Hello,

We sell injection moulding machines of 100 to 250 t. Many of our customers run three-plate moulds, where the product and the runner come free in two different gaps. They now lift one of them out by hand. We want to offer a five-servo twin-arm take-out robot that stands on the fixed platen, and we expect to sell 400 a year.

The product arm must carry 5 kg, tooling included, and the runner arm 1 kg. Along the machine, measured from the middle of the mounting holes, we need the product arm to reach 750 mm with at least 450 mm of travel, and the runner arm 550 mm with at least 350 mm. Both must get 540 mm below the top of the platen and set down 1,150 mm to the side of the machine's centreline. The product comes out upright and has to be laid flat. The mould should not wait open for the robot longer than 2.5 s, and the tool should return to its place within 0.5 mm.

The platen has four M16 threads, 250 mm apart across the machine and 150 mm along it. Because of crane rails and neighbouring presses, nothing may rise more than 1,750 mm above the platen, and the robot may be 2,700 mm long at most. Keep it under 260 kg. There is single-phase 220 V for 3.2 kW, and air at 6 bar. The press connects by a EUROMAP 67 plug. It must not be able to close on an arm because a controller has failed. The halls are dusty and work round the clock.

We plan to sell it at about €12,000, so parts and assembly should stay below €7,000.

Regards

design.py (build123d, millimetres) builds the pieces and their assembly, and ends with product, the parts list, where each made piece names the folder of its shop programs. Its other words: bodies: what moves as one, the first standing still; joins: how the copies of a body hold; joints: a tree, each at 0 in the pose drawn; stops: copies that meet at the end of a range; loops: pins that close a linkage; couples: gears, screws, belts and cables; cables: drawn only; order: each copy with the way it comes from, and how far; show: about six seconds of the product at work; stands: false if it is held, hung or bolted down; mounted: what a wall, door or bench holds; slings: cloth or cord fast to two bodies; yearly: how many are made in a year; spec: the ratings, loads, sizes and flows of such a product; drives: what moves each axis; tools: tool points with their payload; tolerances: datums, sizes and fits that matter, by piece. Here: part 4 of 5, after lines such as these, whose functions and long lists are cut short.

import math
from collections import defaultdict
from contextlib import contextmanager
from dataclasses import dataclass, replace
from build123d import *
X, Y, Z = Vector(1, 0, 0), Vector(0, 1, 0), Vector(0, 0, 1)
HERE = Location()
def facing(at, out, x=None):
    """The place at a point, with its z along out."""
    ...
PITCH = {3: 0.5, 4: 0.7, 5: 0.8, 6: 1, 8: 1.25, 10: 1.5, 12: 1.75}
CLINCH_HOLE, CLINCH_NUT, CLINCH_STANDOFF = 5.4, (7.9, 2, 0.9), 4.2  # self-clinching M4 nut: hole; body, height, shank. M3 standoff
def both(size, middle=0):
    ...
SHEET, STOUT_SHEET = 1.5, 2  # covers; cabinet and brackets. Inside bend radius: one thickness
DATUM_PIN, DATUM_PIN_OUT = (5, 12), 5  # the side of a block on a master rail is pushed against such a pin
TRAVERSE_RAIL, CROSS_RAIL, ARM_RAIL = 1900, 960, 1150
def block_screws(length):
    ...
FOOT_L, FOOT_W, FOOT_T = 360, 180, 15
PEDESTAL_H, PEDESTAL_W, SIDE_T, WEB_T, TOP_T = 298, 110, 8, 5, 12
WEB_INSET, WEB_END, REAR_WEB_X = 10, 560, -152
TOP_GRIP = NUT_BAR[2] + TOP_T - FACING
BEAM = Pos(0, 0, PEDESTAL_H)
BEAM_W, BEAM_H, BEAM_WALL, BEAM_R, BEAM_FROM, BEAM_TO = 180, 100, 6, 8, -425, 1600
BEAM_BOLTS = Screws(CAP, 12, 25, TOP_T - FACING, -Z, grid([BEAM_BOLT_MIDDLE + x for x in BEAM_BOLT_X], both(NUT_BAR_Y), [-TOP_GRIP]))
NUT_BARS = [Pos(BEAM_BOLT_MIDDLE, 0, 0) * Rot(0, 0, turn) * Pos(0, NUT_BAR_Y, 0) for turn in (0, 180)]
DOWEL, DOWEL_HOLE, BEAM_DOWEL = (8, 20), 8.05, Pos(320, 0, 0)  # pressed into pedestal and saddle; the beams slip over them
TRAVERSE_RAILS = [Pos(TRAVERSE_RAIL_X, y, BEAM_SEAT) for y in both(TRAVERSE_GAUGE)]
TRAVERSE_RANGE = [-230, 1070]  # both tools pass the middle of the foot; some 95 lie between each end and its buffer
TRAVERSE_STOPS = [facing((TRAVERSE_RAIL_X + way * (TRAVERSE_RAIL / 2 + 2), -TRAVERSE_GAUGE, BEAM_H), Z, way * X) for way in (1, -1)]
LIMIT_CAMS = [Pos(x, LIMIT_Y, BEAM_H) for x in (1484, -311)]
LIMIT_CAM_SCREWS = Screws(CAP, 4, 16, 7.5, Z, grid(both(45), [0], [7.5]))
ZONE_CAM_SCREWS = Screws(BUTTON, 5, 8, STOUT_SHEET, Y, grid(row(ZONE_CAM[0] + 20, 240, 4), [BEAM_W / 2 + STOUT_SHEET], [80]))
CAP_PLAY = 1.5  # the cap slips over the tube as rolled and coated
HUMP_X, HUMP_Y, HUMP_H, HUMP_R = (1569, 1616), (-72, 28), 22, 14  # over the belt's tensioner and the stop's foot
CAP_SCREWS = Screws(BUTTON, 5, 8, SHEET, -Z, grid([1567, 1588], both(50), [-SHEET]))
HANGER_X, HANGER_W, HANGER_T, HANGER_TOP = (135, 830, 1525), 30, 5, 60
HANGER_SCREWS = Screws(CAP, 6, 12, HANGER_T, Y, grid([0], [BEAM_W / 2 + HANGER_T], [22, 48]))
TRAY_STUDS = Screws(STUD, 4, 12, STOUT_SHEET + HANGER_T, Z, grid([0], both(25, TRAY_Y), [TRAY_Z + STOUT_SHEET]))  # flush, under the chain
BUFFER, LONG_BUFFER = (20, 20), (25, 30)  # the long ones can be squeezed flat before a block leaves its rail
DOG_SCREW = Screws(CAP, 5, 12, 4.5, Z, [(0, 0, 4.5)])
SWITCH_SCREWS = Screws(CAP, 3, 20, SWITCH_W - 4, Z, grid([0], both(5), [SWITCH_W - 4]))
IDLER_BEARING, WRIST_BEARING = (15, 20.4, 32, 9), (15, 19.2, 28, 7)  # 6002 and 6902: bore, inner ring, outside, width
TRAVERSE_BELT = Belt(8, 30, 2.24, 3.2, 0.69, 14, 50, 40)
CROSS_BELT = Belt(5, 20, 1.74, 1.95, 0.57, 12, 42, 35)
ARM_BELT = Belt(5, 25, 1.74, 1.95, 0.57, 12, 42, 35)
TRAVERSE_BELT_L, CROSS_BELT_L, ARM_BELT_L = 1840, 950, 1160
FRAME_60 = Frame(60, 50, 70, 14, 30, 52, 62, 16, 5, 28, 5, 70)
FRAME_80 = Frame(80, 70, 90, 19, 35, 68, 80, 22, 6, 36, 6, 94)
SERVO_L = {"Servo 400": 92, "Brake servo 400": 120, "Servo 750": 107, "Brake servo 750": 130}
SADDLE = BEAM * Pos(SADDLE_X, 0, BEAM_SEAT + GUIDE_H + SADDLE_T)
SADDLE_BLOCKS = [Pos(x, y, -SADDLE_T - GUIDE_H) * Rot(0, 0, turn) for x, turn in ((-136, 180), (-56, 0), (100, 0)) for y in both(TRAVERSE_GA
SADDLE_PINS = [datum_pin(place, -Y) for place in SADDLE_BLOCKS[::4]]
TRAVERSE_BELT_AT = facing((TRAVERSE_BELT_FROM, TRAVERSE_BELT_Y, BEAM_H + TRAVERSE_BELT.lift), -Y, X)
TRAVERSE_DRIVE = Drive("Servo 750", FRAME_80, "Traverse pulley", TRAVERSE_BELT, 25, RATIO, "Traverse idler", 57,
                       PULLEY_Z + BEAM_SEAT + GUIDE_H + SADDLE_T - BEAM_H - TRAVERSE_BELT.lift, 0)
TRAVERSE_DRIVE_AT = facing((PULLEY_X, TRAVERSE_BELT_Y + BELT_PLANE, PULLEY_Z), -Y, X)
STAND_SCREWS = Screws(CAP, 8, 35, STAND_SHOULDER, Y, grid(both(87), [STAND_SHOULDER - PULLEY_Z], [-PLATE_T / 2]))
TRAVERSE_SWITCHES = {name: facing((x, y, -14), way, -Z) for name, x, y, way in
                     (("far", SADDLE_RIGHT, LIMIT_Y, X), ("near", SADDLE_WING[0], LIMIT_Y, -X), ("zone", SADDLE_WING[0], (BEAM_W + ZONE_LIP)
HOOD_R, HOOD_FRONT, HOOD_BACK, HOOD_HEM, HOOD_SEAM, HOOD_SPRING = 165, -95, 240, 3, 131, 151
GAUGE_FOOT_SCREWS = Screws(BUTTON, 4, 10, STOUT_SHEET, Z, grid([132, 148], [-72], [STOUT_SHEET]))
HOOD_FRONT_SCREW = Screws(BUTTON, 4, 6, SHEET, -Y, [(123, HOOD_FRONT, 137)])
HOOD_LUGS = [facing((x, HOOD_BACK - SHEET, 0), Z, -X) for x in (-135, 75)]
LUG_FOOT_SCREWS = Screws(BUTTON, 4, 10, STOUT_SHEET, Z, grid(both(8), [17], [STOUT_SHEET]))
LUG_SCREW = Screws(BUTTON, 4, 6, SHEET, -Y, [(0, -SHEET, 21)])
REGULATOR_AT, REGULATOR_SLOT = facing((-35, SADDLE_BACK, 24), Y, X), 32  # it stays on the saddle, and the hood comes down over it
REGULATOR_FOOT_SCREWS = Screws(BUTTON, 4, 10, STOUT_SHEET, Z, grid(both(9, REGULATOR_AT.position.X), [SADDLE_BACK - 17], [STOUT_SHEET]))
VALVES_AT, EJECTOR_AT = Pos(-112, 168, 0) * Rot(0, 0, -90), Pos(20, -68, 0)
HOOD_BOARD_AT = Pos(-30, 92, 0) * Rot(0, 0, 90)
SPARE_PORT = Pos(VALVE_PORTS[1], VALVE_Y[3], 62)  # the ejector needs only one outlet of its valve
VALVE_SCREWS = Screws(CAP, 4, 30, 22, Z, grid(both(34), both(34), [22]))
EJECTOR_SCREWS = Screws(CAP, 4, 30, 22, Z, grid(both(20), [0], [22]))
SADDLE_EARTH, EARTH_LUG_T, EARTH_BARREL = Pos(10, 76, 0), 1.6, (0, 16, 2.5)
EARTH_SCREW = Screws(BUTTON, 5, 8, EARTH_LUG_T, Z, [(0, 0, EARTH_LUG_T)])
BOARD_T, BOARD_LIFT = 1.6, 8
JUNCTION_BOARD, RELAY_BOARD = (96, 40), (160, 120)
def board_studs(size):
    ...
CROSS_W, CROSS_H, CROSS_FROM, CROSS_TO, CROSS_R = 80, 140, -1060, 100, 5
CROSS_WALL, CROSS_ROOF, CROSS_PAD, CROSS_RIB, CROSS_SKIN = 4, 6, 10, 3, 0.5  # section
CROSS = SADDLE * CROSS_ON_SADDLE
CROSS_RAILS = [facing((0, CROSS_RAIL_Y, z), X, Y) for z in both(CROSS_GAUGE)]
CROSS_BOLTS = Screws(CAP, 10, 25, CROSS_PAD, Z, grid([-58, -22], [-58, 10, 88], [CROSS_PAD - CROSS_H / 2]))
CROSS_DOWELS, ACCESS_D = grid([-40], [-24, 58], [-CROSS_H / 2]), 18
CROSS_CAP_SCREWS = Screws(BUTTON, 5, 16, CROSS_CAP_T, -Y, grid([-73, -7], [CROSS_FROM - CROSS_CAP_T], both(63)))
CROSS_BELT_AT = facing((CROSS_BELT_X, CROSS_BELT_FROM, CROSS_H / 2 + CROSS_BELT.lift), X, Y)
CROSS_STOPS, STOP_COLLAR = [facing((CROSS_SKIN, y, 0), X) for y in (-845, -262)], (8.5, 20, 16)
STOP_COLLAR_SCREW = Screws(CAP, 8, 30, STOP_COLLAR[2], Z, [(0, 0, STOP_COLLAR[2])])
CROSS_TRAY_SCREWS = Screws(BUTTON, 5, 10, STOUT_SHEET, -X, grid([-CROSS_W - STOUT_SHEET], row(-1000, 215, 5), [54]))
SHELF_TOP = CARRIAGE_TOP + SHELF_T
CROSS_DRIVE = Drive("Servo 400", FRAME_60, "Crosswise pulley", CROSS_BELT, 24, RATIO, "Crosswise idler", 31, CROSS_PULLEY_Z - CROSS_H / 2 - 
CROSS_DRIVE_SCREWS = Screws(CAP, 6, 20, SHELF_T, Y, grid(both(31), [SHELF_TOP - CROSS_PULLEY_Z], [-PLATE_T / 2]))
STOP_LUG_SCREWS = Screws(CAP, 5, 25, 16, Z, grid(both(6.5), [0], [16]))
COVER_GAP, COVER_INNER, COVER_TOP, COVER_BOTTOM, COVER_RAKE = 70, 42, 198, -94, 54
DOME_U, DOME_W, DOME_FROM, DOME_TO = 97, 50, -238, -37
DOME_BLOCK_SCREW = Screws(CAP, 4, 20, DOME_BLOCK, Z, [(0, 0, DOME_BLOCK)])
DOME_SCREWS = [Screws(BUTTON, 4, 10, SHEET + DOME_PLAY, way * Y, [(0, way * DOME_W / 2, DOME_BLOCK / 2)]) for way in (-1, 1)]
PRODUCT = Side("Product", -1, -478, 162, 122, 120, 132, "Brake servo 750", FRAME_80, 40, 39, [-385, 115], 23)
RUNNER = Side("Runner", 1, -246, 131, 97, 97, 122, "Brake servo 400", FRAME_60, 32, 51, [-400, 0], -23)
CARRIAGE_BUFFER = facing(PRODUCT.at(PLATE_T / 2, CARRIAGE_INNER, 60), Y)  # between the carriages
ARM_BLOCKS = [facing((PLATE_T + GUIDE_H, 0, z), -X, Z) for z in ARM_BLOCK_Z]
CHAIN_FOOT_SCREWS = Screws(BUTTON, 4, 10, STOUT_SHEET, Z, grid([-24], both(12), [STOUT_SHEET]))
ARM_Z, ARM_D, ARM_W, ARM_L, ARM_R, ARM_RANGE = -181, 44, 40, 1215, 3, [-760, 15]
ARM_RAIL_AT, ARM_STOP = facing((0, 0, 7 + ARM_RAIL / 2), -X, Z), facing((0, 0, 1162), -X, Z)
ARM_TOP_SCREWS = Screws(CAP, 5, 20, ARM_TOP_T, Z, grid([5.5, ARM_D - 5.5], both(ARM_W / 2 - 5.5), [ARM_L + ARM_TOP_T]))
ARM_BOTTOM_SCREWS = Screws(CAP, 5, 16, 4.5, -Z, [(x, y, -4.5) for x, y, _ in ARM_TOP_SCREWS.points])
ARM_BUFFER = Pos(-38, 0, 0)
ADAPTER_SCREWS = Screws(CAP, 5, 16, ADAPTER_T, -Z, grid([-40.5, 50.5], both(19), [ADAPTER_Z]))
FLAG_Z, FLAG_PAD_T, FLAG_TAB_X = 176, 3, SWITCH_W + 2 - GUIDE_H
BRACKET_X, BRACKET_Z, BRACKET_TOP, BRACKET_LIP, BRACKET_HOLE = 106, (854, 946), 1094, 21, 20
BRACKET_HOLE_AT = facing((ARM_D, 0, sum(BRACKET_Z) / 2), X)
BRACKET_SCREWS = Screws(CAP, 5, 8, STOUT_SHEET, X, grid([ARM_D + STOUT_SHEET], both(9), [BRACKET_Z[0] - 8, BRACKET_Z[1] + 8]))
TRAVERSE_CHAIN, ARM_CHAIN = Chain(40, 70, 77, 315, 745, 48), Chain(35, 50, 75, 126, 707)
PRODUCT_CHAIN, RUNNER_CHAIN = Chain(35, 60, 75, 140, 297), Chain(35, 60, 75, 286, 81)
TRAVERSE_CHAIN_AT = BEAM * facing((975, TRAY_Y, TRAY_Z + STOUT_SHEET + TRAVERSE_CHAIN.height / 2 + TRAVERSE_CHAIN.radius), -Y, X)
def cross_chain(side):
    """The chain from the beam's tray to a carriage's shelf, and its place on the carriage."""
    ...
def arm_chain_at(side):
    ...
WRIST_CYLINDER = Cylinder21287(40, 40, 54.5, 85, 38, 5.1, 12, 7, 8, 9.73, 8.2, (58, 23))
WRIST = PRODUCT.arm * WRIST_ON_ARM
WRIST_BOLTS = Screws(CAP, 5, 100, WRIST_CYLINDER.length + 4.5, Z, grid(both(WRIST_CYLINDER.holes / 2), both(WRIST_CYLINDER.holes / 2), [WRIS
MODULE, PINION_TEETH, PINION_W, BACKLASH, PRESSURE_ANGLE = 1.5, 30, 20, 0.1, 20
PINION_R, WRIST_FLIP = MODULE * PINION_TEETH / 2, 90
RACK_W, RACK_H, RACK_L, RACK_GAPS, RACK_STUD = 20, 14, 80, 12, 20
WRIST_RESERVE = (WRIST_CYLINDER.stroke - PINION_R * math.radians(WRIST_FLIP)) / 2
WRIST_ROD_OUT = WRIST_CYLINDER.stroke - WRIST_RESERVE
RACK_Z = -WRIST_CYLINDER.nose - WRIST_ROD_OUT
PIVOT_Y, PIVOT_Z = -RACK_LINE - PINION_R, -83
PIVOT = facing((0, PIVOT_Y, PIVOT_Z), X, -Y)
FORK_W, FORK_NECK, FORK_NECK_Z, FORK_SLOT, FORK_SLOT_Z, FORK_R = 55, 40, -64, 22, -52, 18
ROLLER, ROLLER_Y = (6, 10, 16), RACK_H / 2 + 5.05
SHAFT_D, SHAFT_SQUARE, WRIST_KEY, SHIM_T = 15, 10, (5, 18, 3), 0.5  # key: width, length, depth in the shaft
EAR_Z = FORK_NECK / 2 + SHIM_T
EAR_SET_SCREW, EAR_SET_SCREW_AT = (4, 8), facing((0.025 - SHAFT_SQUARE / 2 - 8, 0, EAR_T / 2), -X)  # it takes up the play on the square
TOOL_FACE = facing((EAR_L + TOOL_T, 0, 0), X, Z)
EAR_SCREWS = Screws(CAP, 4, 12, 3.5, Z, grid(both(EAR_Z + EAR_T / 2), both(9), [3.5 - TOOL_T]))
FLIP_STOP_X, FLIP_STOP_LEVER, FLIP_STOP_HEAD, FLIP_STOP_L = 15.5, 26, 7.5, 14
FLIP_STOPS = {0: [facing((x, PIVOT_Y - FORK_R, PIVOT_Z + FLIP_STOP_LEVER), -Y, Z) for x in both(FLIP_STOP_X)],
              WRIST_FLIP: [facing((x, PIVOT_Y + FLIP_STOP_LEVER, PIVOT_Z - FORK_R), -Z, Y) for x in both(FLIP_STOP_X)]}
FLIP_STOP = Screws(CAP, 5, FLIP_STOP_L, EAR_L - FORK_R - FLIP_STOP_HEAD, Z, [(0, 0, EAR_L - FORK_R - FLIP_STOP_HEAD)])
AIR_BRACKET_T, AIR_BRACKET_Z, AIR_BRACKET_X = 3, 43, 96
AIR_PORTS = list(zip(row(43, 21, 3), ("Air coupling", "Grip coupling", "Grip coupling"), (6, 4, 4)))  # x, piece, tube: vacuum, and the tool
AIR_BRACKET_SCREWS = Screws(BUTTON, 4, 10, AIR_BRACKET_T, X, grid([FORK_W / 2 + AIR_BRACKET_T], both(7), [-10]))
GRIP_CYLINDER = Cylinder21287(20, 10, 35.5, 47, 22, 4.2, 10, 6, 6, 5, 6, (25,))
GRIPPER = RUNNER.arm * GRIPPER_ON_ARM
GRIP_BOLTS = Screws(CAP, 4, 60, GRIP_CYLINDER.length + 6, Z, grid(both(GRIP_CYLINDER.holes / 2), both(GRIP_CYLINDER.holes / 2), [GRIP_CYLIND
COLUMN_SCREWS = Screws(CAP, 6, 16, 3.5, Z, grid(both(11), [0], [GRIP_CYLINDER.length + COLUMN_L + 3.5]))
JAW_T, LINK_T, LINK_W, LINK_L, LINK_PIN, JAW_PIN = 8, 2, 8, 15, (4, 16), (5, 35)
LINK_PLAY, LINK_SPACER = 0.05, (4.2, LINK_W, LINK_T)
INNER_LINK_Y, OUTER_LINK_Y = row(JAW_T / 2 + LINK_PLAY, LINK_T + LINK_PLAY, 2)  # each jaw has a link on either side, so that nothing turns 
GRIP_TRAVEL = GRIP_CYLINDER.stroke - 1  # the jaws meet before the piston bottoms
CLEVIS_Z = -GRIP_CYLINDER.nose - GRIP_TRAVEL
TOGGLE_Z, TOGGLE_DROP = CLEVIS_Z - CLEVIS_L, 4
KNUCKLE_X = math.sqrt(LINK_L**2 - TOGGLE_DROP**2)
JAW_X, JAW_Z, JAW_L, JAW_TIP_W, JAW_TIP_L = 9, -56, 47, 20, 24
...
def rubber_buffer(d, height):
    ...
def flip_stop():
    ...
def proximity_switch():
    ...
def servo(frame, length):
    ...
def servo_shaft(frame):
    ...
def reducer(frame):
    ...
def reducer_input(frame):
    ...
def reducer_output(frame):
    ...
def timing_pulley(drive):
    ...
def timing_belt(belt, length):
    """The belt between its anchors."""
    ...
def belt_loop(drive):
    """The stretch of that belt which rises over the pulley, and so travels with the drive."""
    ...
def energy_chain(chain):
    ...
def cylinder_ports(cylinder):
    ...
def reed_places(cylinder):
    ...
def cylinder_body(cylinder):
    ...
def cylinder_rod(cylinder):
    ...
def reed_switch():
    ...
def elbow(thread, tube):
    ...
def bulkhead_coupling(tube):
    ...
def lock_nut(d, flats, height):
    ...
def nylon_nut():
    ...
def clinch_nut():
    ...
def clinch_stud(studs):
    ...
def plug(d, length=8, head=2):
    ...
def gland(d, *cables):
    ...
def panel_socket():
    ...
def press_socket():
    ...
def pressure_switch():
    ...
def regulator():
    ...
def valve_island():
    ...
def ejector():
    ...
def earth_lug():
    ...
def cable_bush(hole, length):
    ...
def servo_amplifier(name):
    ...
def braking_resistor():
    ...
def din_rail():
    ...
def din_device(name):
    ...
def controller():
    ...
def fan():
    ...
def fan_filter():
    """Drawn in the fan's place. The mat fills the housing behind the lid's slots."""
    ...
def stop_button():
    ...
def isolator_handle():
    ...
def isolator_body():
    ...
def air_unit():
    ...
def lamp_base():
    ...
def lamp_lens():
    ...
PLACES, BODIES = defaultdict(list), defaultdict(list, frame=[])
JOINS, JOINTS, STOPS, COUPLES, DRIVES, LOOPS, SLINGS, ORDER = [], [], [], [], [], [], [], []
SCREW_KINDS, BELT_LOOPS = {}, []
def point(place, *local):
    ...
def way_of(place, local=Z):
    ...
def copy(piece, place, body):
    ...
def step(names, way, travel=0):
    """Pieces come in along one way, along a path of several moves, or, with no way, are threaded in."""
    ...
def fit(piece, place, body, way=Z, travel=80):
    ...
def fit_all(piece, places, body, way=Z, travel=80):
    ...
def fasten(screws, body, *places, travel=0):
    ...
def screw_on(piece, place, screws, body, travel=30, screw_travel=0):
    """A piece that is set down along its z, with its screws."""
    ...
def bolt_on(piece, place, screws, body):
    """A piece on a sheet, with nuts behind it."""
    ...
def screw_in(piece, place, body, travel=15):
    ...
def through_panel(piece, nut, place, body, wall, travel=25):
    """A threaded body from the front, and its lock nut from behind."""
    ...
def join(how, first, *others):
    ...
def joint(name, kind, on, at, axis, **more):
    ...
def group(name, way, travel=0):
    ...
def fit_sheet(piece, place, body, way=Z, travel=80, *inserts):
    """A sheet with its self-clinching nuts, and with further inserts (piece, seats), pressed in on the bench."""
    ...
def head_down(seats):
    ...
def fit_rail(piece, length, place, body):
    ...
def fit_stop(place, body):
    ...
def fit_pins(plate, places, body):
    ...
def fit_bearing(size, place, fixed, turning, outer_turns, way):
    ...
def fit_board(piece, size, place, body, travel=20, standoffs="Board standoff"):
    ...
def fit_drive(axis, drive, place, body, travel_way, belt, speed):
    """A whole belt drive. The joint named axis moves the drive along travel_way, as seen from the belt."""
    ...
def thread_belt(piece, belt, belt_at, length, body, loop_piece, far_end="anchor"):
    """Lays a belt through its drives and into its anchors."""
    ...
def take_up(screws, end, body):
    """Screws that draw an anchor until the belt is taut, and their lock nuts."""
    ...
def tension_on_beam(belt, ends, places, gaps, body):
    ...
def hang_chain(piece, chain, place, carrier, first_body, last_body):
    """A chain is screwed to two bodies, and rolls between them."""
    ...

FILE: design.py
def build_frame():
    """Pedestal and traverse beam: MAG-welded, their seats milled, then coated."""
    foot = fit("Foot", HERE, "frame")
    webs = [fit("Front web", HERE, "frame"), fit("Rear web", facing((REAR_WEB_X, 0, FOOT_T), X, Y), "frame")]
    sides = [fit("Pedestal side", facing((0, y, 0), -Y, X), "frame", way) for y, way in ((SIDE_T - PEDESTAL_W / 2, -Y), (PEDESTAL_W / 2, Y))]
    top = fit("Pedestal top", BEAM, "frame")
    join("weld", foot, *sides, *webs)
    join("weld", top, *sides)
    for web in webs:
        join("weld", web, *sides)
    join("press", top, *fit_all("Dowel 8x20", [BEAM * bar * BEAM_DOWEL * Pos(0, 0, -TOP_GRIP) for bar in NUT_BARS], "frame"))
    with group("traverse beam", Z, 100):
        join("weld", fit("Traverse beam", BEAM, "frame"), fit("Beam end plate", BEAM * Pos(BEAM_FROM, 0, 0), "frame", -X),
             *fit_all("Nut bar", [BEAM * place for place in NUT_BARS], "frame", -Z), *fit_all("Rail pad", [BEAM * place for place in TRAVERSE_RAILS], "frame"))
    fasten(BEAM_BOLTS, "frame", BEAM)
    for place in TRAVERSE_RAILS:
        fit_rail("Traverse rail", TRAVERSE_RAIL, BEAM * place, "frame")
    hangers = [BEAM * Pos(x, 0, 0) for x in HANGER_X]
    for place in hangers:
        fit("Tray hanger", place, "frame", Y)
        fasten(HANGER_SCREWS, "frame", place)
    fit_sheet("Traverse tray", BEAM, "frame", Z, 200, ("Clinch stud M4", head_down(seat for place in hangers for seat in TRAY_STUDS.seats(place))))
    fit_all("Nylon nut M4", TRAY_STUDS.nut_seats(*hangers), "frame", -Z, 10)
    for place in LIMIT_CAMS:
        screw_on("Limit cam", BEAM * place, LIMIT_CAM_SCREWS, "frame")
    fit("Zone cam", BEAM, "frame", Y)
    fasten(ZONE_CAM_SCREWS, "frame", BEAM)


def build_traverse():
    joint("traverse", "slide", "frame", point(SADDLE), X, range=TRAVERSE_RANGE)
    for place in SADDLE_BLOCKS:
        fit("Traverse block", SADDLE * place, "traverse", X, 1600)
    with group("saddle", Z, 80):
        fit_pins(fit("Saddle", SADDLE, "traverse"), [SADDLE * place for place in SADDLE_PINS], "traverse")
    fasten(block_screws(16), "traverse", *[SADDLE * place for place in SADDLE_BLOCKS])
    dress_saddle()
    with group("traverse drive", Z, 200):
        fit("Traverse drive plate", SADDLE * TRAVERSE_DRIVE_AT, "traverse")
        fit_drive("traverse", TRAVERSE_DRIVE, SADDLE * TRAVERSE_DRIVE_AT, "traverse", X, "Traverse belt-1", 2000)
    fasten(STAND_SCREWS, "traverse", SADDLE * TRAVERSE_DRIVE_AT)
    belt_at = BEAM * TRAVERSE_BELT_AT
    ends = thread_belt("Traverse belt", TRAVERSE_BELT, belt_at, TRAVERSE_BELT_L, "frame", "Traverse belt loop")
    tension_on_beam(TRAVERSE_BELT, ends, abutments(TRAVERSE_BELT, belt_at, TRAVERSE_BELT_L, TRAVERSE_GAPS), TRAVERSE_GAPS, "frame")
    for place in TRAVERSE_STOPS:
        fit_stop(BEAM * place, "frame")
    for place in TRAVERSE_SWITCHES.values():
        screw_on("Traverse switch", SADDLE * place, SWITCH_SCREWS, "traverse")
    with group("end cap", X, 60):
        wrapper = fit("Cap wrapper", BEAM, "frame")
        for y, way in ((-BEAM_W / 2 - CAP_PLAY, -Y), (BEAM_W / 2 + CAP_PLAY + SHEET, Y)):
            join("weld", wrapper, fit("Cap cheek", BEAM * facing((0, y, 0), -Y, X), "frame", way))
        hump = fit("Hump wrapper", BEAM, "frame")
        cheeks = [fit("Hump cheek", BEAM * facing((0, y, 0), -Y, X), "frame", way) for y, way in ((HUMP_Y[0] + SHEET, -Y), (HUMP_Y[1], Y))]
        join("weld", hump, wrapper, *cheeks)
    fasten(CAP_SCREWS, "frame", BEAM)


def build_crosswise_beam():
    for spot in CROSS_DOWELS:
        join("press", "Saddle-1", fit("Dowel 8x20", CROSS * Pos(spot) * Pos(0, 0, -12), "traverse"))
    fit("Crosswise beam", CROSS, "traverse", Z, 200)
    fasten(CROSS_BOLTS, "traverse", CROSS)
    for place in CROSS_RAILS:
        fit_rail("Crosswise rail", CROSS_RAIL, CROSS * place, "traverse")
    fit_sheet("Crosswise tray", CROSS, "traverse", -X)
    fasten(CROSS_TRAY_SCREWS, "traverse", CROSS)
    skin = CROSS * Pos(CROSS_SKIN, 0, 0)
    for place in CROSS_STOPS:
        screw_on("Stop collar", CROSS * place, STOP_COLLAR_SCREW, "traverse")
    for side in (PRODUCT, RUNNER):
        screw_on("Switch dog", skin * side.dog, DOG_SCREW, "traverse")


def build_carriage(side):
    name, at = side.name, side.carriage
    body, arm = f"{name.lower()} crosswise", f"{name.lower()} vertical"
    # Both carriages share the rails: the controller keeps the arms 110 apart at least, where their buffer touches.
    joint(body, "slide", "traverse", point(at), Y, range=side.cross_range, **({"after": {"product crosswise": PRODUCT.cross_range[0]}} if side is RUNNER else {}))
    joint(arm, "slide", body, point(side.arm), Z, range=ARM_RANGE)
    for place in sorted(side.cross_blocks, key=lambda place: -place.position.Y):
        fit("Crosswise block", at * place, body, -Y, 1000)
    with group(f"{name.lower()} carriage", X, 250):
        fit_pins(fit(f"{name} carriage", at, body), [at * place for place in side.pins], body)
        screw_on("Stop lug", at * side.stop_lug, STOP_LUG_SCREWS, body)
        for place in side.switches:
            screw_on("Home switch", at * place, SWITCH_SCREWS, body)
        if side is PRODUCT:
            screw_in("Buffer", at * CARRIAGE_BUFFER, body)
    fasten(block_screws(12), body, *[at * place for place in side.cross_blocks])
    fit_all("Arm block", [at * place for place in ARM_BLOCKS], body, X)
    fasten(block_screws(12), body, *[at * place for place in ARM_BLOCKS])
    fit_drive(arm, side.drive, at * side.drive_at, body, -Z, f"Arm belt-{1 + (side is PRODUCT)}", 2500 if side is PRODUCT else 2000)
    with group(f"{name.lower()} shelf", Z, 150):
        fit("Crosswise drive plate", at * side.cross_drive_at, body)
        fit_drive(body, replace(CROSS_DRIVE, plugs=-90 * side.way), at * side.cross_drive_at, body, Y, "Crosswise belt-1", 1200)
        fit("Shelf", at * shelf_at(side), body)
        fasten(CROSS_DRIVE_SCREWS, body, at * side.cross_drive_at)
    fasten(side.shelf_screws, body, at)


def build_arm(side):
    name, at, body = side.name, side.arm, f"{side.name.lower()} vertical"
    inward = -side.way * Y
    with group(f"{name.lower()} arm", Z, 420):
        fit(f"{name} arm", at, body)
        fit_rail("Arm rail", ARM_RAIL, at * ARM_RAIL_AT, body)
        fit_stop(at * ARM_STOP, body)
        fit("Arm top plate", at * arm_top_at(side), body)
        fasten(ARM_TOP_SCREWS, body, at)
        bracket = fit_sheet(f"{name} chain bracket", at, body, X)
        fasten(BRACKET_SCREWS, body, at)
        join("snap", bracket, screw_in(f"Cable bush {BRACKET_HOLE}", at * BRACKET_HOLE_AT * Pos(0, 0, STOUT_SHEET), body))
    for piece, u in (("Flag pad", 0), ("Home flag", FLAG_PAD_T)):
        fit(piece, at * facing(side.at(0, -ARM_W / 2 - u, FLAG_Z), inward, X), body, X)
    fasten(side.flag_screws, body, at)
    with group(f"{name.lower()} arm's foot", -Z, 40):
        fit("Arm bottom plate", at, body)
        screw_in("Buffer", at * ARM_BUFFER, body)
    fasten(ARM_BOTTOM_SCREWS, body, at)
    bottom, top = thread_belt("Arm belt", ARM_BELT, at * side.belt_at, ARM_BELT_L, body, f"{name} belt loop", "tensioner")
    fasten(BOTTOM_TENSION, body, bottom)
    take_up(TOP_TENSION, top, body)


def fit_cylinder(piece, cylinder, place, body, rod_body, out, elbow_piece):
    """A cylinder with its elbows and reed switches. Its back lies at place, and its rod stands out so far."""
    rod_way = way_of(place)
    names = step([copy(piece, place, body), copy(f"{piece} rod", place * Pos(0, 0, out), rod_body)], -rod_way, 110)
    for port in cylinder_ports(cylinder):
        screw_in(elbow_piece, place * port, body)
    join("clamp", names[0], *[screw_in("Reed switch", place * reed, body) for reed in reed_places(cylinder)])
    return names


WRIST_CYLINDER_AT = WRIST * facing((0, 0, WRIST_CYLINDER.length), -Z, Y)
GRIP_CYLINDER_AT = GRIPPER * facing((0, 0, GRIP_CYLINDER.length), -Z, X)

def build_wrist():
    arm, pivot = "product vertical", WRIST * PIVOT
    with group("wrist", -Z, 40):
        fork = fit("Wrist fork", WRIST, arm)
        for angle, places in FLIP_STOPS.items():
            for label, place in zip(("left", "right"), places):
                with group(f"{label} flip stop {angle}", way_of(WRIST * place), FLIP_STOP_L):
                    STOPS.append({"joint": "wrist", "at": angle, "between": ["Tool plate-1", screw_in("Flip stop", FLIP_STOP.seats(WRIST * place)[0], arm)]})
                    fit("Thin nut M5", WRIST * place, arm, -way_of(WRIST * place), FLIP_STOP_L)
        fit("Rack roller", WRIST * facing((-ROLLER[2] / 2, ROLLER_Y, PIVOT_Z), X), arm, Y, 20)
        join("press", fork, fit("Dowel 6x40", WRIST * facing((-FORK_NECK / 2, ROLLER_Y, PIVOT_Z), X), arm, X, 45))
        with group("wrist cylinder", Z, 130):
            cylinder = fit_cylinder("Wrist cylinder", WRIST_CYLINDER, WRIST_CYLINDER_AT, arm, "rack", WRIST_ROD_OUT, "Wrist elbow")
            fit("Set screw M8x20", WRIST * facing((0, 0, RACK_Z - RACK_STUD / 2), -Z), "rack", -Z, 15)
            rack = fit("Rack", WRIST * Pos(0, 0, RACK_Z) * Rot(0, 0, 180), "rack", -Z, 15)
        fit("Wrist adapter", PRODUCT.arm, arm)
        fasten(WRIST_BOLTS, arm, WRIST)
        pinion = fit("Pinion", pivot, "wrist", -Y, 50)
        with group("wrist shaft", X, 60):
            fit("Wrist shaft", pivot, "wrist")
            fit("Parallel key", pivot, "wrist", -Y, 10)
        for turn, way in ((0, X), (180, -X)):
            half = pivot * Rot(turn, 0, 0)
            fit("Pinion spacer", half * Pos(0, 0, PINION_W / 2), "wrist", way, 30)
            join("press", fork, fit_bearing(6902, half * Pos(0, 0, FORK_NECK / 2 - WRIST_BEARING[3]), arm, "wrist", False, way)[1])
            fit("Shim ring", half * Pos(0, 0, FORK_NECK / 2), "wrist", way, 12)
            fit("Wrist ear", half * Pos(0, 0, EAR_Z), "wrist", way, 12)
            screw_in("Set screw M4x8", half * Pos(0, 0, EAR_Z) * EAR_SET_SCREW_AT, "wrist", 10)
        screw_on("Tool plate", pivot * TOOL_FACE, EAR_SCREWS, "wrist")
    fasten(ADAPTER_SCREWS, arm, PRODUCT.arm)
    fit("Air bracket", WRIST, arm, X, 80)
    fasten(AIR_BRACKET_SCREWS, arm, WRIST, travel=90)
    for x, piece, _ in AIR_PORTS[::-1]:
        fit(piece, WRIST * Pos(x, 0, AIR_BRACKET_Z), arm, -Z, 200)
        fit("Lock nut M12", WRIST * Pos(x, 0, AIR_BRACKET_Z + AIR_BRACKET_T), arm, [11 * Z, -80 * Y])
    joint("wrist", "hinge", arm, point(pivot), X, range=[0, WRIST_FLIP])
    joint("rack", "slide", arm, point(WRIST), Z, range=[-WRIST_RESERVE, WRIST_ROD_OUT])
    COUPLES.append({"follows": "rack", "drive": "wrist", "ratio": math.radians(PINION_R), "between": [rack, pinion]})
    DRIVES.append({"joint": "wrist", "by": cylinder, "rated": 14.6, "peak": 19.5, "speed": 225})  # pulling at 6 and at 8 bar; pushing gives a tenth more


def build_gripper():
    arm = "runner vertical"
    toggle = GRIPPER * Pos(0, 0, TOGGLE_Z)
    joint("gripper", "slide", arm, point(GRIPPER), Z, range=[0, GRIP_TRAVEL])
    with group("gripper", -Z, 40):
        housing = fit("Gripper housing", GRIPPER, arm)
        with group("jaws", [-8.4 * Z, 70 * X]):
            clevis = fit("Clevis", GRIPPER * Pos(0, 0, CLEVIS_Z), "gripper")
            join("press", clevis, fit("Dowel 4x16", toggle * facing((0, -LINK_PIN[1] / 2, 0), Y), "gripper", Y, 15))
            for way, label, piece, link_y in ((1, "right", "Jaw", INNER_LINK_Y), (-1, "left", "Counter jaw", OUTER_LINK_Y)):
                jaw_at, knuckle = GRIPPER * facing((way * JAW_X, 0, JAW_Z), -way * Y, way * X), toggle * Pos(way * KNUCKLE_X, 0, -TOGGLE_DROP)
                jaw = fit(piece, jaw_at, f"{label} jaw", way * X, 20)
                join("press", jaw, fit("Dowel 4x16", knuckle * facing((0, -LINK_PIN[1] / 2, 0), Y), f"{label} jaw", way * Y, 15))
                joint(f"{label} jaw", "hinge", arm, point(jaw_at), Y)
                for out, link in ((-Y, f"{label} front link"), (Y, f"{label} rear link")):
                    for y in (INNER_LINK_Y, OUTER_LINK_Y):
                        if y == link_y:
                            fit("Toggle link", toggle * facing(y * out, out, (way * KNUCKLE_X, 0, -TOGGLE_DROP)), link, out, 10)
                        else:
                            fit("Link spacer", knuckle * facing(y * out, out), f"{label} jaw", out, 10)
                    joint(link, "hinge", "gripper", point(toggle), Y)
                    LOOPS.append({"between": [link, f"{label} jaw"], "at": point(knuckle), "axis": Y})
        join("press", housing, *fit_all("Dowel 5x35", [GRIPPER * facing((x, -JAW_PIN[1] / 2, JAW_Z), Y) for x in both(JAW_X)], arm, Y, 40))
        cylinder = fit_cylinder("Gripper cylinder", GRIP_CYLINDER, GRIP_CYLINDER_AT, arm, "gripper", GRIP_TRAVEL, "Gripper elbow")
        fit("Gripper column", GRIPPER, arm)
        fasten(GRIP_BOLTS, arm, GRIPPER)
        fit("Gripper adapter", RUNNER.arm, arm)
        fasten(COLUMN_SCREWS, arm, GRIPPER)
    fasten(ADAPTER_SCREWS, arm, RUNNER.arm)
    DRIVES.append({"joint": "gripper", "by": cylinder, "rated": 188, "peak": 250, "speed": 100})  # pushing at 6 and at 8 bar


def build_cabinet():
    panel = CABINET * PANEL
    with group("cabinet", -X, 40):
        shell = fit("Cabinet shell", CABINET, "frame")
        doubler = fit("Cabinet doubler", CABINET, "frame", Z, 280)
        back = fit_sheet("Cabinet back", CABINET, "frame", Y)
        posts = board_studs(RELAY_BOARD).seats(CABINET * RELAY_BOARD_AT * Pos(0, 0, -STOUT_SHEET))
        studs = head_down(RESISTOR_STUDS.seats(CABINET * RESISTOR_AT))
        lids = fit_sheet("Cabinet floor", CABINET, "frame", -Z, 80, ("Clinch standoff M3", posts)), fit_sheet("Cabinet roof", CABINET, "frame", Z, 80, ("Clinch stud M5", studs))
        join("weld", shell, doubler, back, *lids)
        join("weld", back, *lids)
        for piece, place in HARNESS_GLANDS.items():
            screw_in(piece, CABINET * place, "frame")
            fit("Lock nut M32", CABINET * place * Pos(0, 0, -STOUT_SHEET) * Rot(180, 0, 0), "frame", [-30 * X, 60 * Z, -CABINET_L * X])
        for place in SOCKETS.values():
            through_panel("Panel socket", "Lock nut M20", CABINET * place, "frame", STOUT_SHEET, CABINET_L)
        for k, place in enumerate(FLOOR_GLANDS):
            entry = through_panel("Gland M20", "Lock nut M20", CABINET * place, "frame", STOUT_SHEET)
            if k:  # the first takes the mains cord; the others are spare, and their seals grip a plug
                join("press", entry, screw_in("Gland plug", CABINET * place * Pos(0, 0, 25), "frame"))
        fit_all("Panel standoff", [seat * Pos(0, 0, -STOUT_SHEET - PANEL_LIFT) for seat in PANEL_SCREWS.seats(panel)], "frame", -X, 330)
        fasten(WALL_SCREWS, "frame", CABINET)
        fit_board("Relay board", RELAY_BOARD, CABINET * RELAY_BOARD_AT, "frame", 60, None)
        screw_on("Controller", CABINET * CONTROLLER_AT, CONTROLLER_SCREWS, "frame", 60, 60)
    fasten(CABINET_BOLTS, "frame", BEAM)
    screw_on("Earth lug", CABINET * FRAME_EARTH, FRAME_EARTH_SCREW, "frame")
    bolt_on("Air service unit", CABINET * AIR_UNIT_AT, AIR_UNIT_SCREWS, "frame")
    with group("mounting plate", -X, 330):
        fit_sheet("Mounting plate", panel, "frame")
        for piece, place in AMPLIFIERS.values():
            screw_on(piece, panel * place, AMPLIFIER_SCREWS, "frame")
        rail = screw_on("DIN rail", panel * DIN_AT, DIN_SCREWS, "frame")
        for piece, (spots, _, _) in SWITCHGEAR.items():
            join("clamp", rail, *[fit(piece, panel * DIN_AT * Pos(x, 0, 0), "frame", -Y, DIN_L + 30) for x in spots])
        bolt_on("Earth lug", panel * PANEL_EARTH, PANEL_EARTH_SCREW, "frame")
    fasten(PANEL_SCREWS, "frame", panel)
    screw_in("Braking resistor", CABINET * RESISTOR_AT, "frame", 30)
    fit_all("Nut M5", RESISTOR_STUDS.nut_seats(CABINET * RESISTOR_AT), "frame", -Z, 30)
    fit("Fan", CABINET * FAN_AT, "frame", -X, 120)
    fit("Fan filter", CABINET * FAN_AT, "frame", Y, 20)
    fasten(FAN_SCREWS, "frame", CABINET * FAN_AT)
    through_panel("Stop button", "Lock nut M22", CABINET * STOP_BUTTON_AT, "frame", STOUT_SHEET, 50)
    through_panel("Isolator handle", "Lock nut M22", CABINET * ISOLATOR_AT, "frame", STOUT_SHEET)
    fit("Isolator body", CABINET * ISOLATOR_AT, "frame", -Y, 15)
    screw_on("Press socket", CABINET * PRESS_SOCKET_AT, PRESS_SOCKET_SCREWS, "frame", screw_travel=40)
    join("snap", lids[1], screw_in(f"Cable bush {ROOF_HOLE}", CABINET * ROOF_HOLE_AT, "frame"))
    with group("signal lamp", Z, 40):
        fit("Lamp bracket", CABINET * LAMP_BRACKET_AT, "frame")
        step([copy("Lamp base", CABINET * LAMP_AT, "frame"), copy("Lamp lens", CABINET * LAMP_AT, "frame")], Z, 20)
        screw_in("Lock nut M20", CABINET * LAMP_AT * Pos(0, 0, -SHEET) * Rot(180, 0, 0), "frame", 40)
    fasten(LAMP_BRACKET_SCREWS, "frame", CABINET * LAMP_BRACKET_AT)
    with group("door", -X, 80):
        fit_sheet("Cabinet door", CABINET, "frame", -X, 40, ("Clinch stud M5", head_down(DOOR_STUD.seats(CABINET * DOOR_EARTH))))
        screw_in("Earth lug", CABINET * DOOR_EARTH, "frame")
        fit_all("Nut M5", DOOR_STUD.nut_seats(CABINET * DOOR_EARTH), "frame", X, 15)
    for screws in DOOR_SCREWS:
        fasten(screws, "frame", CABINET)


def dress_carriage(side):
    name, at = side.name, side.carriage
    body, arm = f"{name.lower()} crosswise", f"{name.lower()} vertical"
    for place in side.dome_blocks:
        screw_on("Dome block", at * place, DOME_BLOCK_SCREW, body)
    fit_board("Carriage board", JUNCTION_BOARD, at * side.board, body)
    fit_sheet("Chain foot", at * side.chain_foot, body, Z, 30)
    fasten(CHAIN_FOOT_SCREWS, body, at * side.chain_foot)
    hang_chain("Arm chain", ARM_CHAIN, at * arm_chain_at(side), body, arm, body)
    dome = at * Pos(side.at(0, DOME_U, SHELF_TOP))
    with group(f"{name.lower()} dome", Z, 60):
        rim = fit("Dome rim", dome, body)
        for y, way in ((SHEET - DOME_W / 2, -Y), (DOME_W / 2, Y)):
            join("weld", rim, fit("Dome cheek", dome * Pos(0, y, 0), body, way))
    for screws in DOME_SCREWS:
        fasten(screws, body, *[at * place for place in side.dome_blocks])
    chain, place = cross_chain(side)
    hang_chain(f"{name} chain", chain, at * place, body, "traverse", body)
    fit_all("Cover standoff", side.cover_studs.seats(at), body, X, 10)
    fit(f"{name} cover", at, body, X, 90)
    fasten(side.cover_screws, body, at)


def dress_saddle():
    island = screw_on("Valve island", SADDLE * VALVES_AT, VALVE_SCREWS, "traverse")
    join("press", island, screw_in("Port plug", SADDLE * VALVES_AT * SPARE_PORT, "traverse"))
    screw_on("Vacuum ejector", SADDLE * EJECTOR_AT, EJECTOR_SCREWS, "traverse")
    fit("Regulator bracket", SADDLE, "traverse")
    fasten(REGULATOR_FOOT_SCREWS, "traverse", SADDLE)
    fit("Grip regulator", SADDLE * REGULATOR_AT, "traverse", -Y, 45)
    screw_in("Lock nut M20", SADDLE * REGULATOR_AT, "traverse", 40)
    screw_on("Earth lug", SADDLE * SADDLE_EARTH, EARTH_SCREW, "traverse")
    fit_board("Hood board", JUNCTION_BOARD, SADDLE * HOOD_BOARD_AT, "traverse")
    hang_chain("Traverse chain", TRAVERSE_CHAIN, TRAVERSE_CHAIN_AT, "traverse", "frame", "traverse")
    bracket = fit_sheet("Gauge bracket", SADDLE, "traverse")
    fasten(GAUGE_FOOT_SCREWS, "traverse", SADDLE)
    for place in gauge_places():
        join("clamp", bracket, screw_in("Pressure switch", SADDLE * place, "traverse", 28))
    for place in HOOD_LUGS:
        fit_sheet("Hood lug", SADDLE * place, "traverse")
        fasten(LUG_FOOT_SCREWS, "traverse", SADDLE * place)


def build_hood():
    with group("hood", Z, 330):
        arch = fit("Hood arch", SADDLE, "traverse")
        walls = [fit("Hood front", SADDLE, "traverse", -Y), fit("Hood back", SADDLE, "traverse", Y)]
        skirts = [fit("Right skirt", SADDLE * Pos(HOOD_R - SHEET, 0, 0), "traverse", X), fit("Left skirt", SADDLE * Pos(-HOOD_R, 0, 0), "traverse", -X)]
        join("weld", arch, *walls, *skirts)  # the skirts are stitched from inside, so their seams show
        join("weld", walls[0], skirts[0])
        join("weld", walls[1], *skirts)
    fasten(HOOD_FRONT_SCREW, "traverse", SADDLE)
    fasten(LUG_SCREW, "traverse", *[SADDLE * place for place in HOOD_LUGS])


def build_robot():
    build_frame()
    build_traverse()
    build_crosswise_beam()
    for side in (RUNNER, PRODUCT):
        build_carriage(side)
    belt_at = CROSS * CROSS_BELT_AT
    ends = thread_belt("Crosswise belt", CROSS_BELT, belt_at, CROSS_BELT_L, "traverse", "Crosswise belt loop")
    tension_on_beam(CROSS_BELT, ends, abutments(CROSS_BELT, belt_at, CROSS_BELT_L, CROSS_GAPS), CROSS_GAPS, "traverse")
    fit("Crosswise cap", CROSS * Pos(0, CROSS_FROM, 0), "traverse", -Y)
    fasten(CROSS_CAP_SCREWS, "traverse", CROSS)
    for side in (RUNNER, PRODUCT):
        build_arm(side)
    build_gripper()
    build_wrist()
    build_cabinet()
    for side in (RUNNER, PRODUCT):
        dress_carriage(side)
    build_hood()


build_robot()


def placed(piece, shape):
    return [place * shape for place in PLACES[piece]]


def screws_placed(piece):
    return placed(piece, screw(*SCREW_KINDS[piece]))


if __name__ == "__main__":
    assembly = Compound(children=[
        *placed("Foot", make_foot()),  # Foot
        *placed("Front web", make_front_web()),  # Front web
        *placed("Rear web", make_rear_web()),  # Rear web
        *placed("Pedestal side", make_pedestal_side()),  # Pedestal side
        *placed("Pedestal top", make_pedestal_top()),  # Pedestal top
        *placed("Traverse beam", make_traverse_beam()),  # Traverse beam
        *placed("Beam end plate", make_beam_end_plate()),  # Beam end plate
        *placed("Nut bar", make_nut_bar()),  # Nut bar
        *placed("Rail pad", make_rail_pad()),  # Rail pad
        *placed("Limit cam", make_limit_cam()),  # Limit cam
        *placed("Zone cam", make_zone_cam()),  # Zone cam
        *placed("Tray hanger", make_tray_hanger()),  # Tray hanger
        *placed("Traverse tray", make_traverse_tray()),  # Traverse tray
        *placed("Switch dog", make_switch_dog()),  # Switch dog
        *placed("Saddle", make_saddle()),  # Saddle
        *placed("Hood board", make_hood_board()),  # Hood board
        *placed("Gauge bracket", make_gauge_bracket()),  # Gauge bracket
        *placed("Hood lug", make_hood_lug()),  # Hood lug
        *placed("Regulator bracket", make_regulator_bracket()),  # Regulator bracket
        *placed("Traverse drive plate", make_traverse_drive_plate()),  # Traverse drive plate
        *placed("Idler", make_idler()),  # Idler
        *placed("Traverse idler", make_traverse_idler()),  # Traverse idler
        *placed("Crosswise idler", make_crosswise_idler()),  # Crosswise idler
        *placed("Idler axle", make_idler_axle()),  # Idler axle
        *placed("Traverse belt anchor", make_traverse_belt_anchor()),  # Traverse belt anchor
        *placed("Belt clamp 8M", make_belt_clamp_8m()),  # Belt clamp 8M
        *placed("Abutment", make_abutment()),  # Abutment
        *placed("Stop block", make_stop_block()),  # Stop block
        *placed("Cap wrapper", make_cap_wrapper()),  # Cap wrapper
        *placed("Cap cheek", make_cap_cheek()),  # Cap cheek
        *placed("Hump wrapper", make_hump_wrapper()),  # Hump wrapper
        *placed("Hump cheek", make_hump_cheek()),  # Hump cheek
        *placed("Crosswise beam", make_crosswise_beam()),  # Crosswise beam
        *placed("Crosswise tray", make_crosswise_tray()),  # Crosswise tray
        *placed("Runner carriage", make_runner_carriage()),  # Runner carriage
        *placed("Stop lug", make_stop_lug()),  # Stop lug
        *placed("Crosswise drive plate", make_crosswise_drive_plate()),  # Crosswise drive plate
        *placed("Shelf", make_shelf()),  # Shelf
        *placed("Product carriage", make_product_carriage()),  # Product carriage
        *placed("Crosswise belt anchor", make_crosswise_belt_anchor()),  # Crosswise belt anchor
        *placed("Belt clamp 5M", make_belt_clamp_5m()),  # Belt clamp 5M
        *placed("Crosswise cap", make_crosswise_cap()),  # Crosswise cap
        *placed("Runner arm", make_runner_arm()),  # Runner arm
        *placed("Arm top plate", make_arm_top_plate()),  # Arm top plate
        *placed("Runner chain bracket", make_runner_chain_bracket()),  # Runner chain bracket
        *placed("Flag pad", make_flag_pad()),  # Flag pad
        *placed("Home flag", make_home_flag()),  # Home flag
        *placed("Arm bottom plate", make_arm_bottom_plate()),  # Arm bottom plate
        *placed("Arm belt anchor", make_arm_belt_anchor()),  # Arm belt anchor
        *placed("Arm belt tensioner", make_arm_belt_tensioner()),  # Arm belt tensioner
        *placed("Product arm", make_product_arm()),  # Product arm
        *placed("Product chain bracket", make_product_chain_bracket()),  # Product chain bracket
        *placed("Gripper housing", make_gripper_housing()),  # Gripper housing
        *placed("Clevis", make_clevis()),  # Clevis
        *placed("Jaw", make_jaw()),  # Jaw
        *placed("Counter jaw", make_counter_jaw()),  # Counter jaw
        *placed("Toggle link", make_toggle_link()),  # Toggle link
        *placed("Gripper column", make_gripper_column()),  # Gripper column
        *placed("Gripper adapter", make_gripper_adapter()),  # Gripper adapter
        *placed("Wrist fork", make_wrist_fork()),  # Wrist fork
        *placed("Rack", make_rack()),  # Rack
        *placed("Wrist adapter", make_wrist_adapter()),  # Wrist adapter
        *placed("Pinion", make_pinion()),  # Pinion
        *placed("Wrist shaft", make_wrist_shaft()),  # Wrist shaft
        *placed("Pinion spacer", make_pinion_spacer()),  # Pinion spacer
        *placed("Wrist ear", make_wrist_ear()),  # Wrist ear
        *placed("Tool plate", make_tool_plate()),  # Tool plate
        *placed("Air bracket", make_air_bracket()),  # Air bracket
        *placed("Cabinet shell", make_cabinet_shell()),  # Cabinet shell
        *placed("Cabinet doubler", make_cabinet_doubler()),  # Cabinet doubler
        *placed("Cabinet back", make_cabinet_back()),  # Cabinet back
        *placed("Cabinet floor", make_cabinet_floor()),  # Cabinet floor
        *placed("Cabinet roof", make_cabinet_roof()),  # Cabinet roof
        *placed("Relay board", make_relay_board()),  # Relay board
        *placed("Mounting plate", make_mounting_plate()),  # Mounting plate
        *placed("Lamp bracket", make_lamp_bracket()),  # Lamp bracket
        *placed("Cabinet door", make_cabinet_door()),  # Cabinet door
        *placed("Dome block", make_dome_block()),  # Dome block
        *placed("Carriage board", make_carriage_board()),  # Carriage board
        *placed("Chain foot", make_chain_foot()),  # Chain foot
        *placed("Dome rim", make_dome_rim()),  # Dome rim
        *placed("Dome cheek", make_dome_cheek()),  # Dome cheek
        *placed("Runner cover", make_runner_cover()),  # Runner cover
        *placed("Product cover", make_product_cover()),  # Product cover
        *placed("Hood arch", make_hood_arch()),  # Hood arch
        *placed("Hood front", make_hood_front()),  # Hood front
        *placed("Hood back", make_hood_back()),  # Hood back
        *placed("Right skirt", make_right_skirt()),  # Right skirt
        *placed("Left skirt", make_left_skirt()),  # Left skirt
        *placed("Traverse rail", profile_rail(TRAVERSE_RAIL)),  # Traverse rail
        *placed("Clinch nut M4", clinch_nut()),  # Clinch nut M4
        *placed("Clinch stud M4", clinch_stud(TRAY_STUDS)),  # Clinch stud M4
        *placed("Nylon nut M4", nylon_nut()),  # Nylon nut M4
        *placed("Traverse block", guide_block()),  # Traverse block
        *placed("Valve island", valve_island()),  # Valve island
        *placed("Port plug", plug(6)),  # Port plug
        *placed("Vacuum ejector", ejector()),  # Vacuum ejector
        *placed("Earth lug", earth_lug()),  # Earth lug
        *placed("Board standoff", standoff(3, 5.5, BOARD_LIFT, 6)),  # Board standoff
        *placed("Traverse chain", energy_chain(TRAVERSE_CHAIN)),  # Traverse chain
        *placed("Pressure switch", pressure_switch()),  # Pressure switch
        *placed("Reducer 80", reducer(FRAME_80)),  # Reducer 80
        *placed("Reducer 80 input", reducer_input(FRAME_80)),  # Reducer 80 input
        *placed("Reducer 80 output", reducer_output(FRAME_80)),  # Reducer 80 output
        *placed("Reducer 80 ratio 4", reducer(FRAME_80)),  # Reducer 80 ratio 4
        *placed("Reducer 80 ratio 4 input", reducer_input(FRAME_80)),  # Reducer 80 ratio 4 input
        *placed("Reducer 80 ratio 4 output", reducer_output(FRAME_80)),  # Reducer 80 ratio 4 output
        *placed("Servo 750", servo(FRAME_80, SERVO_L["Servo 750"])),  # Servo 750
        *placed("Servo 750 shaft", servo_shaft(FRAME_80)),  # Servo 750 shaft
        *placed("Collar plug", plug(9, 3, 1)),  # Collar plug
        *placed("Traverse pulley", timing_pulley(TRAVERSE_DRIVE)),  # Traverse pulley
        *placed("Set screw M5x8", set_screw(5, 8)),  # Set screw M5x8
        *placed("Bearing 6002 inner ring", inner_ring(IDLER_BEARING)),  # Bearing 6002 inner ring
        *placed("Bearing 6002 outer ring", outer_ring(IDLER_BEARING)),  # Bearing 6002 outer ring
        *placed("Circlip", circlip()),  # Circlip
        *placed("Traverse belt", timing_belt(TRAVERSE_BELT, TRAVERSE_BELT_L)),  # Traverse belt
        *placed("Traverse belt loop", belt_loop(TRAVERSE_DRIVE)),  # Traverse belt loop
        *placed("Nut M5", lock_nut(5, 8, 4.7)),  # Nut M5
        *placed("Long buffer", rubber_buffer(*LONG_BUFFER)),  # Long buffer
        *placed("Traverse switch", proximity_switch()),  # Traverse switch
        *placed("Dowel 8x20", dowel(*DOWEL)),  # Dowel 8x20
        *placed("Dowel 5x12", dowel(*DATUM_PIN)),  # Dowel 5x12
        *placed("Crosswise rail", profile_rail(CROSS_RAIL)),  # Crosswise rail
        *placed("Stop collar", ring(*STOP_COLLAR)),  # Stop collar
        *placed("Crosswise block", guide_block()),  # Crosswise block
        *placed("Home switch", proximity_switch()),  # Home switch
        *placed("Arm block", guide_block()),  # Arm block
        *placed("Reducer 60", reducer(FRAME_60)),  # Reducer 60
        *placed("Reducer 60 input", reducer_input(FRAME_60)),  # Reducer 60 input
        *placed("Reducer 60 output", reducer_output(FRAME_60)),  # Reducer 60 output
        *placed("Reducer 60 ratio 4", reducer(FRAME_60)),  # Reducer 60 ratio 4
        *placed("Reducer 60 ratio 4 input", reducer_input(FRAME_60)),  # Reducer 60 ratio 4 input
        *placed("Reducer 60 ratio 4 output", reducer_output(FRAME_60)),  # Reducer 60 ratio 4 output
        *placed("Brake servo 400", servo(FRAME_60, SERVO_L["Brake servo 400"])),  # Brake servo 400
        *placed("Brake servo 400 shaft", servo_shaft(FRAME_60)),  # Brake servo 400 shaft
        *placed("Runner pulley", timing_pulley(RUNNER.drive)),  # Runner pulley
        *placed("Servo 400", servo(FRAME_60, SERVO_L["Servo 400"])),  # Servo 400
        *placed("Servo 400 shaft", servo_shaft(FRAME_60)),  # Servo 400 shaft
        *placed("Crosswise pulley", timing_pulley(CROSS_DRIVE)),  # Crosswise pulley
        *placed("Buffer", rubber_buffer(*BUFFER)),  # Buffer
        *placed("Brake servo 750", servo(FRAME_80, SERVO_L["Brake servo 750"])),  # Brake servo 750
        *placed("Brake servo 750 shaft", servo_shaft(FRAME_80)),  # Brake servo 750 shaft
        *placed("Product pulley", timing_pulley(PRODUCT.drive)),  # Product pulley
        *placed("Crosswise belt", timing_belt(CROSS_BELT, CROSS_BELT_L)),  # Crosswise belt
        *placed("Crosswise belt loop", belt_loop(CROSS_DRIVE)),  # Crosswise belt loop
        *placed("Arm rail", profile_rail(ARM_RAIL)),  # Arm rail
        *placed("Cable bush 20", cable_bush(BRACKET_HOLE, 7)),  # Cable bush 20
        *placed("Arm belt", timing_belt(ARM_BELT, ARM_BELT_L)),  # Arm belt
        *placed("Runner belt loop", belt_loop(RUNNER.drive)),  # Runner belt loop
        *placed("Product belt loop", belt_loop(PRODUCT.drive)),  # Product belt loop
        *placed("Dowel 4x16", dowel(*LINK_PIN)),  # Dowel 4x16
        *placed("Link spacer", ring(*LINK_SPACER)),  # Link spacer
        *placed("Dowel 5x35", dowel(5, 35)),  # Dowel 5x35
        *placed("Gripper cylinder", cylinder_body(GRIP_CYLINDER)),  # Gripper cylinder
        *placed("Gripper cylinder rod", cylinder_rod(GRIP_CYLINDER)),  # Gripper cylinder rod
        *placed("Gripper elbow", elbow(GRIP_CYLINDER.port, 4)),  # Gripper elbow
        *placed("Reed switch", reed_switch()),  # Reed switch
        *placed("Rack roller", ring(*ROLLER)),  # Rack roller
        *placed("Dowel 6x40", dowel(6, 40)),  # Dowel 6x40
        *placed("Wrist cylinder", cylinder_body(WRIST_CYLINDER)),  # Wrist cylinder
        *placed("Wrist cylinder rod", cylinder_rod(WRIST_CYLINDER)),  # Wrist cylinder rod
        *placed("Wrist elbow", elbow(WRIST_CYLINDER.port, 6)),  # Wrist elbow
        *placed("Set screw M8x20", set_screw(8, RACK_STUD)),  # Set screw M8x20
        *placed("Set screw M4x8", set_screw(*EAR_SET_SCREW)),  # Set screw M4x8
        *placed("Flip stop", flip_stop()),  # Flip stop
        *placed("Thin nut M5", lock_nut(5, 8, 2.5)),  # Thin nut M5
        *placed("Parallel key", parallel_key()),  # Parallel key
        *placed("Bearing 6902 inner ring", inner_ring(WRIST_BEARING)),  # Bearing 6902 inner ring
        *placed("Bearing 6902 outer ring", outer_ring(WRIST_BEARING)),  # Bearing 6902 outer ring
        *placed("Shim ring", ring(SHAFT_D, 19, SHIM_T)),  # Shim ring
        *placed("Air coupling", bulkhead_coupling(6)),  # Air coupling
        *placed("Grip coupling", bulkhead_coupling(4)),  # Grip coupling
        *placed("Lock nut M12", lock_nut(12, 15, 4)),  # Lock nut M12

        *placed("Clinch standoff M3", ring(3, CLINCH_STANDOFF, STOUT_SHEET + BOARD_LIFT)),  # Clinch standoff M3
        *placed("Motor gland", gland(32, *GLAND_HOLES["Motor gland"])),  # Motor gland
        *placed("Signal gland", gland(32, *GLAND_HOLES["Signal gland"])),  # Signal gland
        *placed("Lock nut M32", lock_nut(32, 41, 5)),  # Lock nut M32
        *placed("Panel socket", panel_socket()),  # Panel socket
        *placed("Lock nut M20", lock_nut(20, 25, 5)),  # Lock nut M20
        *placed("Gland M20", gland(20, (10, Vector()))),  # Gland M20
        *placed("Gland plug", plug(10)),  # Gland plug
        *placed("Panel standoff", standoff(5, 8, PANEL_LIFT, 0)),  # Panel standoff
        *placed("Controller", controller()),  # Controller
        *placed("Air service unit", air_unit()),  # Air service unit
        *placed("Servo drive 750", servo_amplifier("Servo drive 750")),  # Servo drive 750
        *placed("Servo drive 400", servo_amplifier("Servo drive 400")),  # Servo drive 400
        *placed("DIN rail", din_rail()),  # DIN rail
        *placed("Breaker", din_device("Breaker")),  # Breaker
        *placed("Mains filter", din_device("Mains filter")),  # Mains filter
        *placed("Contactor", din_device("Contactor")),  # Contactor
        *placed("Safety relay", din_device("Safety relay")),  # Safety relay
        *placed("Power supply", din_device("Power supply")),  # Power supply
        *placed("Terminal row", din_device("Terminal row")),  # Terminal row
        *placed("Fan", fan()),  # Fan
        *placed("Fan filter", fan_filter()),  # Fan filter
        *placed("Stop button", stop_button()),  # Stop button
        *placed("Isolator handle", isolator_handle()),  # Isolator handle
        *placed("Isolator body", isolator_body()),  # Isolator body
        *placed("Press socket", press_socket()),  # Press socket
        *placed("Braking resistor", braking_resistor()),  # Braking resistor
        *placed("Lock nut M22", lock_nut(22, 27, 5)),  # Lock nut M22
        *placed("Cable bush 11", cable_bush(ROOF_HOLE, 5)),  # Cable bush 11
        *placed("Lamp base", lamp_base()),  # Lamp base
        *placed("Lamp lens", lamp_lens()),  # Lamp lens
        *placed("Clinch stud M5", clinch_stud(DOOR_STUD)),  # Clinch stud M5
        *placed("Arm chain", energy_chain(ARM_CHAIN)),  # Arm chain
        *placed("Runner chain", energy_chain(RUNNER_CHAIN)),  # Runner chain
        *placed("Cover standoff", standoff(5, 8, COVER_GAP, 8)),  # Cover standoff
        *placed("Product chain", energy_chain(PRODUCT_CHAIN)),  # Product chain
        *placed("Grip regulator", regulator()),  # Grip regulator
        *screws_placed("Cap screw M3x20"),  # Cap screw M3x20
        *screws_placed("Cap screw M4x12"),  # Cap screw M4x12
        *screws_placed("Cap screw M4x16"),  # Cap screw M4x16
        *screws_placed("Cap screw M4x20"),  # Cap screw M4x20
        *screws_placed("Cap screw M4x30"),  # Cap screw M4x30
        *screws_placed("Cap screw M4x60"),  # Cap screw M4x60
        *screws_placed("Cap screw M5x8"),  # Cap screw M5x8
        *screws_placed("Cap screw M5x12"),  # Cap screw M5x12
        *screws_placed("Cap screw M5x16"),  # Cap screw M5x16
        *screws_placed("Cap screw M5x20"),  # Cap screw M5x20
        *screws_placed("Cap screw M5x25"),  # Cap screw M5x25
        *screws_placed("Cap screw M5x30"),  # Cap screw M5x30
        *screws_placed("Cap screw M5x35"),  # Cap screw M5x35
        *screws_placed("Cap screw M5x100"),  # Cap screw M5x100
        *screws_placed("Cap screw M6x12"),  # Cap screw M6x12
        *screws_placed("Cap screw M6x16"),  # Cap screw M6x16
        *screws_placed("Cap screw M6x20"),  # Cap screw M6x20
        *screws_placed("Cap screw M6x25"),  # Cap screw M6x25
        *screws_placed("Cap screw M8x16"),  # Cap screw M8x16
        *screws_placed("Cap screw M8x20"),  # Cap screw M8x20
        *screws_placed("Cap screw M8x30"),  # Cap screw M8x30
        *screws_placed("Cap screw M8x35"),  # Cap screw M8x35
        *screws_placed("Cap screw M8x60"),  # Cap screw M8x60
        *screws_placed("Cap screw M10x25"),  # Cap screw M10x25
        *screws_placed("Cap screw M12x25"),  # Cap screw M12x25
        *screws_placed("Button screw M3x6"),  # Button screw M3x6
        *screws_placed("Button screw M4x6"),  # Button screw M4x6
        *screws_placed("Button screw M4x8"),  # Button screw M4x8
        *screws_placed("Button screw M4x10"),  # Button screw M4x10
        *screws_placed("Button screw M4x12"),  # Button screw M4x12
        *screws_placed("Button screw M5x8"),  # Button screw M5x8
        *screws_placed("Button screw M5x10"),  # Button screw M5x10
        *screws_placed("Button screw M5x12"),  # Button screw M5x12
        *screws_placed("Button screw M5x16"),  # Button screw M5x16
    ])

# ---------------------------------------------------------------- the product

WHITE, BLACK = "#e9eff7 paint", "#17171a anodised aluminium"
S235, DC01, AL, PROFILE = "mild steel S235", "steel DC01", "aluminium 6061-T6", "aluminium 6063-T6"


def thread(male, d, start, end, pitch=None):
    return {"male": male, "d": d, "pitch": pitch or PITCH[d], "from": start, "to": end}


def tappings(screws, depth, *places):
    return [thread(False, screws.d, point(seat, 0, 0, -screws.grip), point(seat, 0, 0, -screws.grip - depth)) for place in places or [HERE] for seat in screws.seats(place)]


def on_axis(male, d, z0, z1, pitch=None):
    return [thread(male, d, (0, 0, z0), (0, 0, z1), pitch)]


def made(material, finish, *names):
    return {name: {"folder": name.lower().replace(" ", "_"), "material": material, "finish": finish} for name in names}


def bought(name, material, finish, grams=None, **more):
    return {"bought": name, "material": material, "finish": finish, **({"grams": grams} if grams else {}), **more}


ISOLATOR = "main switch 230 V 25 A, two poles, 22 mm mounting, lockable handle"
PIECES = {
    **made(S235, WHITE, "Foot", "Pedestal side", "Front web", "Rear web", "Pedestal top", "Traverse beam", "Beam end plate", "Nut bar", "Rail pad", "Cabinet doubler"),
    **made(S235, "zinc steel", "Limit cam"),
    **made(S235, "blackened steel", "Belt clamp 8M", "Belt clamp 5M"),
